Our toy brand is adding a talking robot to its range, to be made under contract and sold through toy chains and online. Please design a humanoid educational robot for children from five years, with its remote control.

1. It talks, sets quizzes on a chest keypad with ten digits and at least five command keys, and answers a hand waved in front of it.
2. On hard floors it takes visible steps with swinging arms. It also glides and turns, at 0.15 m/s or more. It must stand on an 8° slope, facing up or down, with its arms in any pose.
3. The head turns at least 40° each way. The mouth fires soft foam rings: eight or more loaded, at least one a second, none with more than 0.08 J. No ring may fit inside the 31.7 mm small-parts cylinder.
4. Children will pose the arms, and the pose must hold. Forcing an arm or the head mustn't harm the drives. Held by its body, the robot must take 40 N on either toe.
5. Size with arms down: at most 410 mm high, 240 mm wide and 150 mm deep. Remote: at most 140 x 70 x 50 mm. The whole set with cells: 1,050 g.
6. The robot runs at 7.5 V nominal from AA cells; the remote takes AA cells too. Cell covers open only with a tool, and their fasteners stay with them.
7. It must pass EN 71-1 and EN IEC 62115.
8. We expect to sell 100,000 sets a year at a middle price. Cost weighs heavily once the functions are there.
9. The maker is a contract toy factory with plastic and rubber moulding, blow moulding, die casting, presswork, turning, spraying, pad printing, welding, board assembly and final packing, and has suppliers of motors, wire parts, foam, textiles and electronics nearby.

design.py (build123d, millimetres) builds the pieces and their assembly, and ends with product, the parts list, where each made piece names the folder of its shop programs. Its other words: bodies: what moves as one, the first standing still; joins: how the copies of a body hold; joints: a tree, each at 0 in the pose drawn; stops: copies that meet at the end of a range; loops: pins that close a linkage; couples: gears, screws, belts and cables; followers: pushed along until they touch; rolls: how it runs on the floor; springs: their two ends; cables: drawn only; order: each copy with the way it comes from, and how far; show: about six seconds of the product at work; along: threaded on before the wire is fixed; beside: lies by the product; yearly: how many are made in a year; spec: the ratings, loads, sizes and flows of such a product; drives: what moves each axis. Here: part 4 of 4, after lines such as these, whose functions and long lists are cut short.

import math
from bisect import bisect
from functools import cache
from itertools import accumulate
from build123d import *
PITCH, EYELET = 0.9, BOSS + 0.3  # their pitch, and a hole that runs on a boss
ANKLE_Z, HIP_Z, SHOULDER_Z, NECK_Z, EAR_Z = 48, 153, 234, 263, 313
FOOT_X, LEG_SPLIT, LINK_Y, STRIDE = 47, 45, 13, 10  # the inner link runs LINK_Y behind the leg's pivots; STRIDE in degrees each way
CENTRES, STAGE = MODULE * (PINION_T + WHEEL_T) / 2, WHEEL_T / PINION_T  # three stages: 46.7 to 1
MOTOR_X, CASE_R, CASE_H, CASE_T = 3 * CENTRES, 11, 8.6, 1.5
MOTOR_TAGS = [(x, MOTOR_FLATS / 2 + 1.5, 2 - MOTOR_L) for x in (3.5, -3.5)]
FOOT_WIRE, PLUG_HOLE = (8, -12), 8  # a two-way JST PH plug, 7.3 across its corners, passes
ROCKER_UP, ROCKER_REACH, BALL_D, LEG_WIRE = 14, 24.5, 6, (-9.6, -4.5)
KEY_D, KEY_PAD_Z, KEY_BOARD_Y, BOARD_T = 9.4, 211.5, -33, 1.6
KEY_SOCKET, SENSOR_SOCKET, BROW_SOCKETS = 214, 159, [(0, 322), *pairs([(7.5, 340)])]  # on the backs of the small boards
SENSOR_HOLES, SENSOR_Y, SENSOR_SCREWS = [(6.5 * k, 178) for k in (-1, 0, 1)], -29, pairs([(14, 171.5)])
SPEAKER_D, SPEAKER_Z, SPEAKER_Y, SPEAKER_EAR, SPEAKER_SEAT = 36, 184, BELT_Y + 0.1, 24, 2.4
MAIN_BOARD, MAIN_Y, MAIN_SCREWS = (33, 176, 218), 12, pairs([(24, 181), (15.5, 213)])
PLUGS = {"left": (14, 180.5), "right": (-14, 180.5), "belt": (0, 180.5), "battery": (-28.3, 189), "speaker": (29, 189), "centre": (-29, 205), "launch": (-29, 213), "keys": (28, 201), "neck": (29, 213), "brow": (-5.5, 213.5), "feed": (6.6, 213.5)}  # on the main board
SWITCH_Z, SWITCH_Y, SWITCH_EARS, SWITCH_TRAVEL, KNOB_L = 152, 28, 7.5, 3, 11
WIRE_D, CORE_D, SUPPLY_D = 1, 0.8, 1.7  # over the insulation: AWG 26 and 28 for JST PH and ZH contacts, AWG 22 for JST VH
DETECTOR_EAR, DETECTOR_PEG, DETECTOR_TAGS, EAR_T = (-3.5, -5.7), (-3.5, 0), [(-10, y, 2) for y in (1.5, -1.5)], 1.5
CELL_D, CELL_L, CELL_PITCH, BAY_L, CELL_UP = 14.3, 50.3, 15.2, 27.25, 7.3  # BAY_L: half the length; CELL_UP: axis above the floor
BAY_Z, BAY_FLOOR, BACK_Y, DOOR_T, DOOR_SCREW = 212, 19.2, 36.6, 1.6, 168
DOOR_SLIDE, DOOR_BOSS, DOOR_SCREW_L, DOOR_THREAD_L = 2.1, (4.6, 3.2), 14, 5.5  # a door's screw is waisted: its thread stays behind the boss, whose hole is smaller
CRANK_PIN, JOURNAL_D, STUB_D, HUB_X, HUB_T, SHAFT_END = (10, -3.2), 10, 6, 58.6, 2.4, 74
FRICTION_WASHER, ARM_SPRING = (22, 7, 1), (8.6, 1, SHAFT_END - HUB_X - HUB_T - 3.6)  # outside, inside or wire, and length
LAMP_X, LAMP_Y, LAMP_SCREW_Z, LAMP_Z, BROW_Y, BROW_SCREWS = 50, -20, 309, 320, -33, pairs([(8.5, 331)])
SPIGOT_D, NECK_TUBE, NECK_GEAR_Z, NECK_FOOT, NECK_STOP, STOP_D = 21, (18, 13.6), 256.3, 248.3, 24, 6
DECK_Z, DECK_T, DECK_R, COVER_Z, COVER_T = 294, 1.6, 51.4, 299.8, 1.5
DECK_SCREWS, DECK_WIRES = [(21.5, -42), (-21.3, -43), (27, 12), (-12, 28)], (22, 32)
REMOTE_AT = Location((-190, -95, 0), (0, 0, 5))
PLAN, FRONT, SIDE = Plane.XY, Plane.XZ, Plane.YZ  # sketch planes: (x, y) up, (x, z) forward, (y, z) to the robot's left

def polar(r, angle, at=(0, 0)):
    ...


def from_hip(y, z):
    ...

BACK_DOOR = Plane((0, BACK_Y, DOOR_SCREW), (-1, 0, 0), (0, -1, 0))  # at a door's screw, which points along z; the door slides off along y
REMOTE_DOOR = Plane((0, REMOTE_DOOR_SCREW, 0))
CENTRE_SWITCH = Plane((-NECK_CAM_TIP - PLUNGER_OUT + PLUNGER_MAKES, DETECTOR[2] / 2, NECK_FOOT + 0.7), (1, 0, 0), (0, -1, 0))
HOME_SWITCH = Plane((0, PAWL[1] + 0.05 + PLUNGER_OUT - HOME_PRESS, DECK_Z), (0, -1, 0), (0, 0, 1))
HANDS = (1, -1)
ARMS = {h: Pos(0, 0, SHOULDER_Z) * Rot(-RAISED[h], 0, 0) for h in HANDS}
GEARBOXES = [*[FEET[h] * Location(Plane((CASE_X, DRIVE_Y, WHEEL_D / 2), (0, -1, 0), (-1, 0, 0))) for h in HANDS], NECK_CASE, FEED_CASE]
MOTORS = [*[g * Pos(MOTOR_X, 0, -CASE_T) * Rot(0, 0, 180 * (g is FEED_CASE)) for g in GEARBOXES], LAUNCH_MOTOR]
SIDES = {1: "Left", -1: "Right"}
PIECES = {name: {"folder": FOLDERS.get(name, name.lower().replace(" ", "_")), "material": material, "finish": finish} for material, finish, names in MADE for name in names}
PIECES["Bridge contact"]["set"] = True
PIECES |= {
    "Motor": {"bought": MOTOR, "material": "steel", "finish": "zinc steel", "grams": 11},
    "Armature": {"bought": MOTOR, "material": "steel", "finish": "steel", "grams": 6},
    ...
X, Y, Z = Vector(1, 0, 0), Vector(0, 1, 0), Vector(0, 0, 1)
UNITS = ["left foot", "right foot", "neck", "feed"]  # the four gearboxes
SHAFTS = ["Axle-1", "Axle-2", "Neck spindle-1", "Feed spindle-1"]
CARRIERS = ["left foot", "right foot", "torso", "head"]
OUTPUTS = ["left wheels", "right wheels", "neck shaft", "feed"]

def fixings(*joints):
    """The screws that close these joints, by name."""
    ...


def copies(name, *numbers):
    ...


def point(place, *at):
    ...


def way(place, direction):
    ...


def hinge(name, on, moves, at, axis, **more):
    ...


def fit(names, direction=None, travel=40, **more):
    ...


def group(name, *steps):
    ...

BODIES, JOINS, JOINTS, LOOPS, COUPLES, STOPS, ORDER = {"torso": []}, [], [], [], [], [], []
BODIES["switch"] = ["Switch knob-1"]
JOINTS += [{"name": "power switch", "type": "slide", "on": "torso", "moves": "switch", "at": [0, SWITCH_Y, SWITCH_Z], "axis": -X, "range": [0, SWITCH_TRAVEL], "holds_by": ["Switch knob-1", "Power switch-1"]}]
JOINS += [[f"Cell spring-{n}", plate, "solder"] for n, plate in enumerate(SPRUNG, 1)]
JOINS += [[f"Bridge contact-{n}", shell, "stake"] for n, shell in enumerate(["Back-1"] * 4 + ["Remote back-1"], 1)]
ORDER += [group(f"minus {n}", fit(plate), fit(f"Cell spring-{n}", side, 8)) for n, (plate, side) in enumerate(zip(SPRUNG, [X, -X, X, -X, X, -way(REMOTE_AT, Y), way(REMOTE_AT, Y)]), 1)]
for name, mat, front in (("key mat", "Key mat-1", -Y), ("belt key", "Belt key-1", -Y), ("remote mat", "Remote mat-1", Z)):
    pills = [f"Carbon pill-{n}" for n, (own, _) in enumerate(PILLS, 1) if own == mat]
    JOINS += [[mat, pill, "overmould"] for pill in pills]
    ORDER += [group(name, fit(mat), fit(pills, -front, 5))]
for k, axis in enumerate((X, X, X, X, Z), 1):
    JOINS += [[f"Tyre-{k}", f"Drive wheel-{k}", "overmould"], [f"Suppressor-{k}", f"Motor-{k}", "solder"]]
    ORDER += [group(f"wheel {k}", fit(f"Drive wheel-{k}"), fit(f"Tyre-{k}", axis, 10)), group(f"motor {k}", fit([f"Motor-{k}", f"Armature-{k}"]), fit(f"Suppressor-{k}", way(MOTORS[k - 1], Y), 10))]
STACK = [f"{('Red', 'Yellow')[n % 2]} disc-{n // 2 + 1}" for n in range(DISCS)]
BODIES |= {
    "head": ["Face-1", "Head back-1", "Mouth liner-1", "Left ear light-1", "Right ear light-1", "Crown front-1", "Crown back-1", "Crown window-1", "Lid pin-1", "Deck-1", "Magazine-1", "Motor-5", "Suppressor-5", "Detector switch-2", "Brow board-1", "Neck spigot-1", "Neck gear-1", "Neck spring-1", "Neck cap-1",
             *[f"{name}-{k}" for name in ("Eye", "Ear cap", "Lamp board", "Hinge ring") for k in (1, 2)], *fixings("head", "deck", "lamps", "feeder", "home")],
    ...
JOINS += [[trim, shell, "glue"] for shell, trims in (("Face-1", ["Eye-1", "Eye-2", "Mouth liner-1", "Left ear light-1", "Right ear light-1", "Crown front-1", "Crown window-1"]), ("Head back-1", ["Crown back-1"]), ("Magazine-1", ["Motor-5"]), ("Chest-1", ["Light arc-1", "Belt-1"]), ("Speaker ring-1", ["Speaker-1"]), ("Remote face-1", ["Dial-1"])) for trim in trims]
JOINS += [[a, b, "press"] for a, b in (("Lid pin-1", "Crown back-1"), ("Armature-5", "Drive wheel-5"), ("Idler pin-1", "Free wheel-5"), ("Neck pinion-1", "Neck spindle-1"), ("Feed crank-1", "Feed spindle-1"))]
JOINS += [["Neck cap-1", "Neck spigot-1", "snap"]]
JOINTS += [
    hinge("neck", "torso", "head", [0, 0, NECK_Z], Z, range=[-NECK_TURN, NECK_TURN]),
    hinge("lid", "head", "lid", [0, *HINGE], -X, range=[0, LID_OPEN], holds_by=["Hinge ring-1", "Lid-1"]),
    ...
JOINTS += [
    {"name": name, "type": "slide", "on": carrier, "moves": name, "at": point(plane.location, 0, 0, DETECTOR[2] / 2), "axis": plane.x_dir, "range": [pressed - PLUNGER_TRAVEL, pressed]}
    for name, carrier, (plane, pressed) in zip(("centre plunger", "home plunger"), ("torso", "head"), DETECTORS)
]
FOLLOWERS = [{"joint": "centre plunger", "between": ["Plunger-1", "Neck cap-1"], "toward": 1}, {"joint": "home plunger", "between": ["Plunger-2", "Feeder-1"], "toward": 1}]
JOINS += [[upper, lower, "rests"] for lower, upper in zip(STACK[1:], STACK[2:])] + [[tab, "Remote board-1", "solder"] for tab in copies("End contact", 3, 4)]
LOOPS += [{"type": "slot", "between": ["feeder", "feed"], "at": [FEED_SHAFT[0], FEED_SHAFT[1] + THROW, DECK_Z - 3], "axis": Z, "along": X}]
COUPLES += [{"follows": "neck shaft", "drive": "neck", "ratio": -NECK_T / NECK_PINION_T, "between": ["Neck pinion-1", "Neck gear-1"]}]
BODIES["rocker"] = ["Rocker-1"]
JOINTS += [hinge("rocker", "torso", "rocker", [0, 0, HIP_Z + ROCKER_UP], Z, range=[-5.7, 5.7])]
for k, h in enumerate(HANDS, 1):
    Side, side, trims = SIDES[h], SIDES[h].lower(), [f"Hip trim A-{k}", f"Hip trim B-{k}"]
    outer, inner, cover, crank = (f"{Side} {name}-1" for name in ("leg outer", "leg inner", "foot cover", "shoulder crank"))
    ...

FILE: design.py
# The gearboxes: each shaft follows the one it drives.
for k, (unit, place, shaft, carrier, out) in enumerate(zip(UNITS, GEARBOXES, SHAFTS, CARRIERS, OUTPUTS), 1):
    up, first, second = way(place, Z), f"Cluster gear-{2 * k - 1}", f"Cluster gear-{2 * k}"
    BODIES[carrier] += [f"Gear case-{k}", f"Gear lid-{k}", f"Motor-{k}", f"Suppressor-{k}", *copies("Gear pin", 2 * k - 1, 2 * k), *fixings(("case", k - 1), ("lug", k - 1))]
    BODIES[out] = [shaft, f"Output gear-{k}", *BODIES.get(out, {"neck shaft": ["Neck pinion-1"], "feed": ["Feed crank-1"]}.get(out))]
    JOINTS += [hinge(out, carrier, out, place.position, up)]
    driver = (out, f"Output gear-{k}")
    for name, x, members in ((f"{unit} second gear", CENTRES, [second]), (f"{unit} first gear", 2 * CENTRES, [first]), (f"{unit} motor", MOTOR_X, [f"Pinion-{k}", f"Armature-{k}"])):
        BODIES[name] = members
        JOINTS += [hinge(name, carrier, name, point(place, x, 0, 0), up)]
        COUPLES += [{"follows": name, "drive": driver[0], "ratio": -STAGE, "between": [members[0], driver[1]]}]
        driver = (name, members[0])
    JOINS += [[a, b, "press"] for a, b in ((f"Pinion-{k}", f"Armature-{k}"), (f"Output gear-{k}", shaft))] + [[f"Motor-{k}", f"Gear case-{k}", "glue"]]  # the gear pins are shut in between case and lid
    ORDER += [
        group(f"{unit} output", fit(shaft), fit(f"Output gear-{k}", up)),
        group(f"{unit} gearbox", fit(f"Gear case-{k}"), fit(f"@motor {k}", -up), fit(f"Pinion-{k}", up, 15), fit(copies("Gear pin", 2 * k - 1, 2 * k), up, 15), fit(first, up, 15), fit(second, up, 15),
              fit(f"@{unit} output", up, 45), fit(f"Gear lid-{k}", up, 25), fit(fixings(("case", k - 1)), up, 15)),
    ]

# Order of assembly: each side's foot, leg, rod and arm; the head; the two torso halves; the remote.
ARM_STEPS = []

for k, h in enumerate(HANDS, 1):
    Side, side, out, back = SIDES[h], SIDES[h].lower(), X * h, way(ARMS[h], Y)
    ORDER += [
        group(f"{side} drive", fit(f"@{side} foot gearbox"), fit(f"@wheel {2 * k - 1}", X, 15), fit(f"@wheel {2 * k}", -X, 15)),
        group(f"{side} link", fit(f"Leg link-{k}"), fit(f"Link axle-{k}", -out, 10)),
        group(f"{side} rollers", fit(f"Roller axle-{k}"), fit(f"Free wheel-{2 * k - 1}", X, 15), fit(f"Free wheel-{2 * k}", -X, 15)),
        group(f"{side} foot", fit(f"Sole-{k}"), fit(f"@{side} drive", Z), fit(fixings(("lug", k - 1)), Z, 30), fit(f"@{side} rollers", Z, 30), fit(f"{Side} foot cover-1", Z, 50), fit(fixings(("sole", h)), -Z, 30), fit(fixings(("toe", h)), -out, 25),
              fit(f"Shoe-{k}", Z, 60), fit(f"@{side} link", Z, 20), fit(copies("Foot pin", 2 * k - 1, 2 * k), out)),
        group(f"{side} fist", fit(f"{Side} palm-1"), fit(f"{Side} knuckles-1", out, 20)),
        group(f"{side} elbow", fit(f"Elbow-{k}"), fit(f"Drag ring-{2 * k}", X, 10), fit(f"Drag ring-{2 * k + 1}", -X, 10)),
        group(f"{side} forearm", fit(f"{Side} forearm front-1"), fit(f"@{side} fist", back), fit(f"@{side} elbow", back), fit(f"{Side} forearm back-1", back), fit(fixings(("forearm", h)), back)),
        group(f"{side} clutch", fit(f"{Side} shoulder crank-1"), *[fit(f"{name}-{k}", out, 25) for name in ("Clutch hub", "Friction washer", "Clutch plate", "Arm spring", "Shaft screw")]),
        group(f"{side} side", fit(f"@{side} foot"), fit(f"{Side} leg outer-1", out, 50), fit(f"{Side} leg inner-1", -out, 55), fit(fixings(("leg", h)), -out), fit(f"Ankle ring-{k}", out, 15), fit(f"Arm rod-{k}", -out, 15), fit(fixings(("rod foot", h)), -out, 15),
              fit(f"@{side} clutch", out, 60), fit(fixings(("rod head", h)), -out, 15)),
    ]
    ARM_STEPS += [fit(f"{Side} upper arm front-1", -back), fit(f"@{side} forearm", back, 50), fit(f"{Side} upper arm back-1", back), fit(fixings(("arm", h)), back), *[fit(f"Shoulder trim {name}-{k}", back * s, 35) for name, s in zip("AB"[::h], (-1, 1))]]
ORDER += [
    group("works", fit("Hip frame-1"), fit("Drag ring-1", Z, 15), fit("Rocker-1", Z, 15), fit("Shaft screw-3", Z, 15), fit("@left side", X, 50), fit("@right side", -X, 50), fit("Hip pin-1", X, 70), fit("Hip pin-2", -X, 70),
          fit(["Hip trim A-1", "Hip trim B-2"], -Y, 30), fit(["Hip trim B-1", "Hip trim A-2"], Y, 30), *ARM_STEPS),
    group("idler", fit("Idler pin-1"), fit("Free wheel-5", Z, 10)),
    group("deck", fit("Deck-1"), fit(["Detector switch-2", "Plunger-2"], Z, 10), fit(fixings("home"), Z, 15)),
    group("launcher", fit("Magazine-1"), fit("@motor 5", Z, 70), fit("@wheel 5", -Z, 15), fit("@feed gearbox", Z, 80), fit(fixings(("lug", 3)), -X, 25), fit("Feed crank-1", -Z, 15), fit("@idler", -Z, 15), fit("@deck", -Z, 20),
          fit(fixings("deck"), Z, 70), fit("Feeder-1", -Z, 20), fit(fixings("feeder"), -Z, 15)),
    group("neck", fit("Neck spigot-1"), *[fit(f"Neck {name}-1", -Z, 20) for name in ("gear", "spring", "cap")]),
    group("face", fit("Face-1"), fit(["Eye-1", "Eye-2"], -Y, 20), fit("Mouth liner-1", Y, 70), fit(["Brow board-1", "Lamp board-1", "Lamp board-2"], Y, 50), fit(fixings("lamps"), Y, 50)),
    group("crown", fit("Crown back-1"), fit("Lid-1", Z, 20), fit(copies("Hinge ring", 1, 2), Z, 10), fit("Lid pin-1", X, 55)),
    group("head", fit("Head back-1"), fit("@launcher", -Y, 110), fit("@neck", -Y, 70), fit(["Ear cap-1", "Ear cap-2"], -Y, 60), fit("@face", -Y, 80), fit(fixings("head"), Y, 80), fit(["Left ear light-1", "Right ear light-1"], -Y, 45),
          *[fit(name, Z, 75) for name in STACK], fit("Crown front-1", Z, 30), fit("Crown window-1", Z, 25), fit("@crown", Z, 30)),
    group("belt", fit("Belt-1"), fit("@belt key", Y, 20), fit("Sensor board-1", Y, 20), fit(fixings("sensor"), Y, 20)),
    group("speaker", fit("Speaker ring-1"), fit("Speaker-1", Y, 10)),
    group("neck drive", fit("@neck gearbox"), fit("Neck pinion-1", Z, 15)),
    group("chest", fit("Chest-1"), fit("Light arc-1", -Y, 25), fit("@belt", Y, 50), fit("@key mat", Y, 55), fit("Key board-1", Y, 50), fit(fixings("keys"), Y, 50), fit("@head", Y, 110), fit("@neck drive", path=[-Z * 6.2, Y * 4, -X * 2, Y * 60]), fit(fixings(("lug", 2)), Y), fit("@speaker", Y), fit(fixings("speaker"), Y)),
    fit("Back-1"), *[fit(f"@minus {n}", Y, 25) for n in range(1, 6)], fit("End contact-2", Y, 25), fit(["Power switch-1", "Switch knob-1"], -Y, 60), fit(["Detector switch-1", "Plunger-1"], -Y, 30), fit("Main board-1", -Y, 60), fit(fixings("main", "switch", "centre"), -Y, 50),
    fit("@works", -Y, 110), fit(fixings("frame"), -Y, 60), fit("@chest", -Y, 110), fit(fixings("torso"), Y, 60),
    fit(copies("Cell", 1, 2, 3, 4, 5), Y, 25), fit("Battery door-1", path=[-Z * DOOR_SLIDE, Y * 20]), fit("Door screw-1", Y, 20, lead=PITCH, at=BACK_DOOR.origin),
    group("remote back", fit("Remote back-1"), *[fit(name, -Z, 25) for name in ("@minus 6", "@minus 7", "End contact-3")], fit("Remote board-1", Z, 15)),
    group("remote", fit("Remote face-1"), fit("Dial-1", Z, 10), fit("Stick-1", -Z, 30), fit("@remote mat", -Z, 20), fit("@remote back", -Z, 25), fit(fixings("remote"), -Z, 30), fit(["Cell-6", "Cell-7"], -Z, 25),
          fit("Remote door-1", path=[way(REMOTE_AT, Y * DOOR_SLIDE), -Z * 15]), fit("Door screw-2", -Z, 20, lead=PITCH, at=point(REMOTE_AT, *REMOTE_DOOR.origin))),
    fit("@remote", Z, 60),
]


def lead(d, colour, *route):
    """A cable through the points (body, x, y, z), which flows through each of them."""
    spots = [Vector(*p[1:]) for p in route]
    legs = [(b - a) / (b - a).length ** 2 for a, b in zip(spots, spots[1:])]
    return {"d": d, "finish": f"{colour} plastic", "through": [[p[0], spot, (come + go).normalized()] for p, spot, come, go in zip(route, spots, legs[:1] + legs, legs + legs[-1:])]}


def loom(d, count, route, starts=None, ends=None):
    """Cores laid up round one route. starts, ends: for a pair, each core's own points before and after it."""
    spine, asides = lead(d, "black", *route)["through"], [Vector(*starts[0][-1][1:]) - Vector(*starts[1][-1][1:]) if starts else Vector(1, -1, 1)]
    for _, _, heading in spine:
        asides.append((asides[-1] - heading * asides[-1].dot(heading)).normalized())
    apart = Vector(*ends[0][0][1:]) - Vector(*ends[1][0][1:]) if ends else asides[-1]
    twist = math.degrees(math.atan2(apart.dot(heading.cross(asides[-1])), apart.dot(asides[-1])))
    cores = [[*start] for start in starts or [[]] * count]
    for n, ((body, spot, heading), aside) in enumerate(zip(spine, asides[1:])):
        for k, core in enumerate(cores):
            u, v = polar(0.55 * d / math.sin(math.pi / count), 360 * k / count + twist * n / (len(spine) - 1))
            core.append((body, *(spot + aside * u + heading.cross(aside) * v)))
    return [lead(d, colour, *core, *end) for colour, core, end in zip(("red", "black", "yellow", "green", "blue", "white"), cores, ends or [[]] * count)]


def on(body, *spots):
    return [(body, *spot) for spot in spots]


def plug(name, x=0, z=0, high=6):
    """A cable's last stretch, into its socket on the main board."""
    u, v = PLUGS[name]
    return on("torso", (u + x, MAIN_Y - BOARD_T - high - 3, v + z), (u + x, MAIN_Y - BOARD_T - high + 1, v + z))


def pins(name, middle=0):
    """The last stretches of a pair."""
    return [plug(name, z=middle + s) if abs(PLUGS[name][0]) > 25 else plug(name, x=middle + s) for s in (1, -1)]


def service_loop(plane, at, r, start, sweep, first, last):
    """Slack in the torso, wound about the plane's normal from the level first to last."""
    count = math.ceil(abs(sweep) / 50)
    return on("torso", *[plane.from_local_coords((*polar(r, start + sweep * k / count, at), first + (last - first) * k / count)) for k in range(count + 1)])


def tags(place, body, spots, out):
    """The first stretches of a pair that is soldered to these tags."""
    return [on(body, point(place, *spot), point(place, *(Vector(spot) + out))) for spot in spots]


def motor_leads(k, body, route, ends):
    return loom(WIRE_D, 2, route, tags(MOTORS[k], body, MOTOR_TAGS, Y), ends)


def down_the_neck(x, y):
    """From above the deck down through the neck's bore."""
    u, v = DECK_WIRES[0] + x, DECK_WIRES[1] + y
    return [*on("head", (u, v, DECK_Z + 5), (u - 1, v - 1.5, DECK_Z - 3), (12 + 1.5 * x, 15 + 1.5 * y, 281), (2 + x, 2.5 + y, 272), (x, y, 264)), *on("torso", (x, y, 246))]


CABLES = []
for k, h in enumerate(HANDS):
    side, x, (y, z) = SIDES[h].lower(), h * FOOT_X + FOOT_WIRE[0], from_hip(*LEG_WIRE)
    route = [*on(f"{side} foot", (x + 7.5, FOOT_WIRE[1], 29), (x + 1, FOOT_WIRE[1], 34), (x, FOOT_WIRE[1], 42)), *on(f"{side} leg", (x - h * 2, -8, 62), (h * 39, -6, 105), (h * 36, -7, 138), (h * 30, y, z - 1), (h * 22, y, z)), *on("torso", (h * 15, -9, 153), (h * 14, -9, 172), (h * 14, -4, 179.5))]
    CABLES += motor_leads(k, f"{side} foot", route, pins(side))
    lamp = on("head", (h * BROW_SOCKETS[1][0], BROW_Y + BOARD_T + 4, BROW_SOCKETS[1][1]), (h * 11, -22.5, 339), (h * 20, -14, 335), (h * 28, -6, 333), (h * 43, -7, 329), (h * LAMP_X, -13, LAMP_Z + 4), (h * LAMP_X, LAMP_Y + BOARD_T, LAMP_Z + 4))
    CABLES += [lead(CORE_D, colour, *[(body, u + s, v, w + s * h * 0.5) for body, u, v, w in lamp]) for s, colour in ((1.2, "red"), (-1.2, "black"))]
# All that is fixed in the chest or the head has a service loop: the plugs go in while the torso's halves stand 70 apart.
CABLES += [
    *motor_leads(2, "torso", [*on("torso", (22, -5, 208.5), (29, -6, 207.5)), *service_loop(SIDE, (-17, 216), 10.5, -70, -280, 33, 39), *on("torso", (36, -5.5, 212.5), (31, -3, 213))], pins("neck")),
    *motor_leads(3, "head", [*on("head", (-18, -16, 333), (-23, -4, 331), (-16, 20, 324), (6, 29, 315), (18, 28.5, 312), (24.5, 29.5, 305)), *down_the_neck(1.4, -2.8), *on("torso", (4, -3, 234), (13, -2.5, 222)), *service_loop(FRONT, (10, 200.5), 6.5, 10, -200, 2, 3.5), *on("torso", (6.5, -3, 211))], pins("feed", 2)),
    *loom(CORE_D, 2, [*on("head", (3, 52.5, 301), (12, 46, 306), (22, 37, 305)), *down_the_neck(3.2, 0.6), *on("torso", (5, 0.5, 234), (14, 0.5, 222)), *service_loop(FRONT, (10, 202), 7.5, 10, -200, -0.5, 0.5), *on("torso", (3.5, -2, 210.5))], tags(HOME_SWITCH.location, "head", DETECTOR_TAGS, Vector(-1.2, 0, 0.6)), pins("feed", -2)),
    *motor_leads(4, "head", [*on("head", (44, -16, 324), (41, 0, 320), (29, 18, 311), (20.5, 27.5, 304)), *down_the_neck(-3, -0.8), *on("torso", (-4, 0.5, 233), (-16, -6, 225)), *service_loop(FRONT, (-30, 213), 9, 100, 190, 13, 9), *on("torso", (-24.5, -8, 209), (-27.5, -4, 212.5))], pins("launch")),
    *loom(CORE_D, 5, [*on("head", (0, BROW_Y + BOARD_T + 4, BROW_SOCKETS[0][1]), (5, -23.5, 324), (17, -18, 329), (25, 2, 326), (22, 24, 318), (20.5, 34, 309)), *down_the_neck(-0.4, 3), *on("torso", (-1, 1, 232)), *service_loop(FRONT, (-8, 205), 8, 10, -250, 5.5, 5), *plug("brow")]),
    *loom(CORE_D, 5, [*on("torso", (0, KEY_BOARD_Y + BOARD_T + 4, KEY_SOCKET), (0, -24, KEY_SOCKET + 1)), *service_loop(FRONT, (-12.5, 216.5), 12.5, 25, 255, 21.5, 16), *on("torso", (3, -13.5, 204), (15, -8, 203.5), (25.5, -5.5, 202)), *plug("keys")]),
    *loom(CORE_D, 6, [*on("torso", (0, SENSOR_Y + BOARD_T + 4, SENSOR_SOCKET), (0, -18, SENSOR_SOCKET + 1), (3, -13.5, 168)), *service_loop(FRONT, (-4, 190), 12.5, -15, 265, 13.5, 7), *on("torso", (-2, -3.5, 180)), *plug("belt")]),
    *loom(WIRE_D, 2, [*service_loop(FRONT, (22, 190), 9, 165, -490, 17, 9), *on("torso", (30.5, -4, 190.5))], [on("torso", (11 - s, SPEAKER_Y + SPEAKER_SEAT + 3, SPEAKER_Z + 2 * s), (12 - s, -17.3, SPEAKER_Z + 2 + 2 * s)) for s in (1, -1)], pins("speaker")),
    *loom(CORE_D, 2, on("torso", (-33, 4, 247), (-33, 11, 241), (-34, 11, 228), (-36, 4, 218), (-36, -1.5, 210), (-32, -2.5, 205.5)), tags(CENTRE_SWITCH.location, "torso", DETECTOR_TAGS, -X * 3), pins("centre")),
    lead(SUPPLY_D, "red", *on("torso", (BAY_L - 0.2, 16.2, BAY_Z + 2 * CELL_PITCH), (25, 15.2, 235), (20, 15.2, 205), (15, 15.2, 182), (6, 15.8, 172), (4, 18, 163), (3, 21, 157), (3, SWITCH_Y - 6.5, SWITCH_Z))),
    lead(SUPPLY_D, "red", *on("torso", (0, SWITCH_Y - 6.5, SWITCH_Z), (0, 21, 157), (-2, 17.5, 165), (-9, 12, 171.5), (-19, 4, 173.5)), *service_loop(SIDE, (-6, 180), 7, -80, -160, -26.5, -28.3), *plug("battery", z=-2, high=11)),
    lead(SUPPLY_D, "black", *on("torso", (0.2 - BAY_L, 16.2, BAY_Z - 2 * CELL_PITCH), (-32, 15, 184), (-37.5, 8, 187.5)), *service_loop(PLAN, (-34.8, -6), 6.5, 170, 160, 190.5, 191), *plug("battery", z=2, high=11)),
]

product = {
    "name": "Talking robot",
    "yearly": 100000,
    "pieces": PIECES,
    "bodies": BODIES,
    "joins": JOINS,
    "joints": JOINTS,
    "stops": STOPS,
    "loops": LOOPS,
    "couples": COUPLES,
    "followers": FOLLOWERS,
    "drives": [
        *[{"joint": f"{side} wheels", "by": [f"Motor-{k}", f"Armature-{k}"], "rated": 0.03, "peak": 0.12, "speed": 810} for k, side in enumerate(("left", "right"), 1)],
        {"joint": "neck", "by": ["Motor-3", "Armature-3"], "rated": 0.1, "peak": 0.25, "speed": 100},  # the clutch slips at the peak; the controller throttles neck and feed
        {"joint": "feed", "by": ["Motor-4", "Armature-4"], "rated": 0.03, "peak": 0.12, "speed": 540},
        {"joint": "launch roller", "by": ["Motor-5", "Armature-5"], "rated": 0.001, "peak": 0.0035, "speed": 36000},
    ],
    "rolls": {"along": -Y, "wheels": [[f"{side} {name}", *copies(piece, 2 * k - 1, 2 * k)] for k, side in enumerate(("left", "right"), 1) for name, piece in (("wheels", "Tyre"), ("rollers", "Free wheel"))]},
    "springs": [
        *[{"copy": f"Arm spring-{k}", "from": [f"{SIDES[h].lower()} crank", [h * SHAFT_END, 0, SHOULDER_Z]], "to": [f"{SIDES[h].lower()} crank", [h * (SHAFT_END - ARM_SPRING[2]), 0, SHOULDER_Z]]} for k, h in enumerate(HANDS, 1)],
        {"copy": "Neck spring-1", "from": ["head", [0, 0, NECK_FOOT]], "to": ["head", [0, 0, NECK_GEAR_Z]]},
    ],
    "beside": ["Remote back-1"],
    # Rails: VBAT, 7.5 V, 1 A with all at work and 3 A if all stalled, from five LR6 cells through the power switch, AWG 22 leads, Q4, which guards against reversed cells, and the resettable fuse F1;
    # +3V3, 0.15 A on average and 0.5 A at the speaker's peaks, from the 2 A step-down converter U1, which loses 0.1 W on average.
    # The power switch cuts all drives; the stop keys end an action through the controller U2. The small boards take +3V3 from the main board.
    # The two controllers' programs and the speech in the memory U3 are loaded through the test pads; they aren't written here
    # The remote runs on 3 V from two LR6 cells, whose contacts are soldered into its board, behind its own guard Q2.
    # Each motor takes 0.17 A at its rated load and 0.55 A stalled, and has a resettable fuse of its own (F2 to F6), which trips at 0.4 A.
    # Left and right foot motors: the dual bridge U5, by red and black pairs from the sockets left and right.
    # Neck and feed motors: the dual bridge U6, which also brakes them, from the sockets neck and feed. Launch motor: the switch Q2, socket launch. Feed and launch pairs pass the neck's bore.
    # The neck's centre switch: a pair to the socket centre. The feeder's home switch: a pair through the neck to the socket feed. Both are inputs of U2.
    # Speaker: the amplifier U4, socket speaker. Chest keys and arc lamps: five cores to the socket keys. Gesture sensor and belt key: six cores to the socket belt.
    # Microphone, infrared receiver and brow lamps: five cores through the neck to the socket brow; a pair runs on from the brow board to each ear lamp.
    "cables": CABLES,
    "order": ORDER,
    "show": [
        {"move": {"left hip": 9, "neck": 35}, "seconds": 0.8},
        {"move": {"left hip": -9, "neck": -35}, "seconds": 1.2},
        {"move": {"left hip": 0, "neck": 0}, "seconds": 0.8},
        {"move": {"roll": 120}, "seconds": 1},
        {"move": {"feed": 180, "disc": 20, "launch roller": 1440}, "seconds": 0.7},
        {"move": {"feed": 360, "disc": 110, "launch roller": 2880, "idler": -800}, "seconds": 0.7},
        {"light": True, "seconds": 0.8},
    ],
    "spec": {"size": [None, None, 367], "grams": 1050, "volts": 7.5},
}
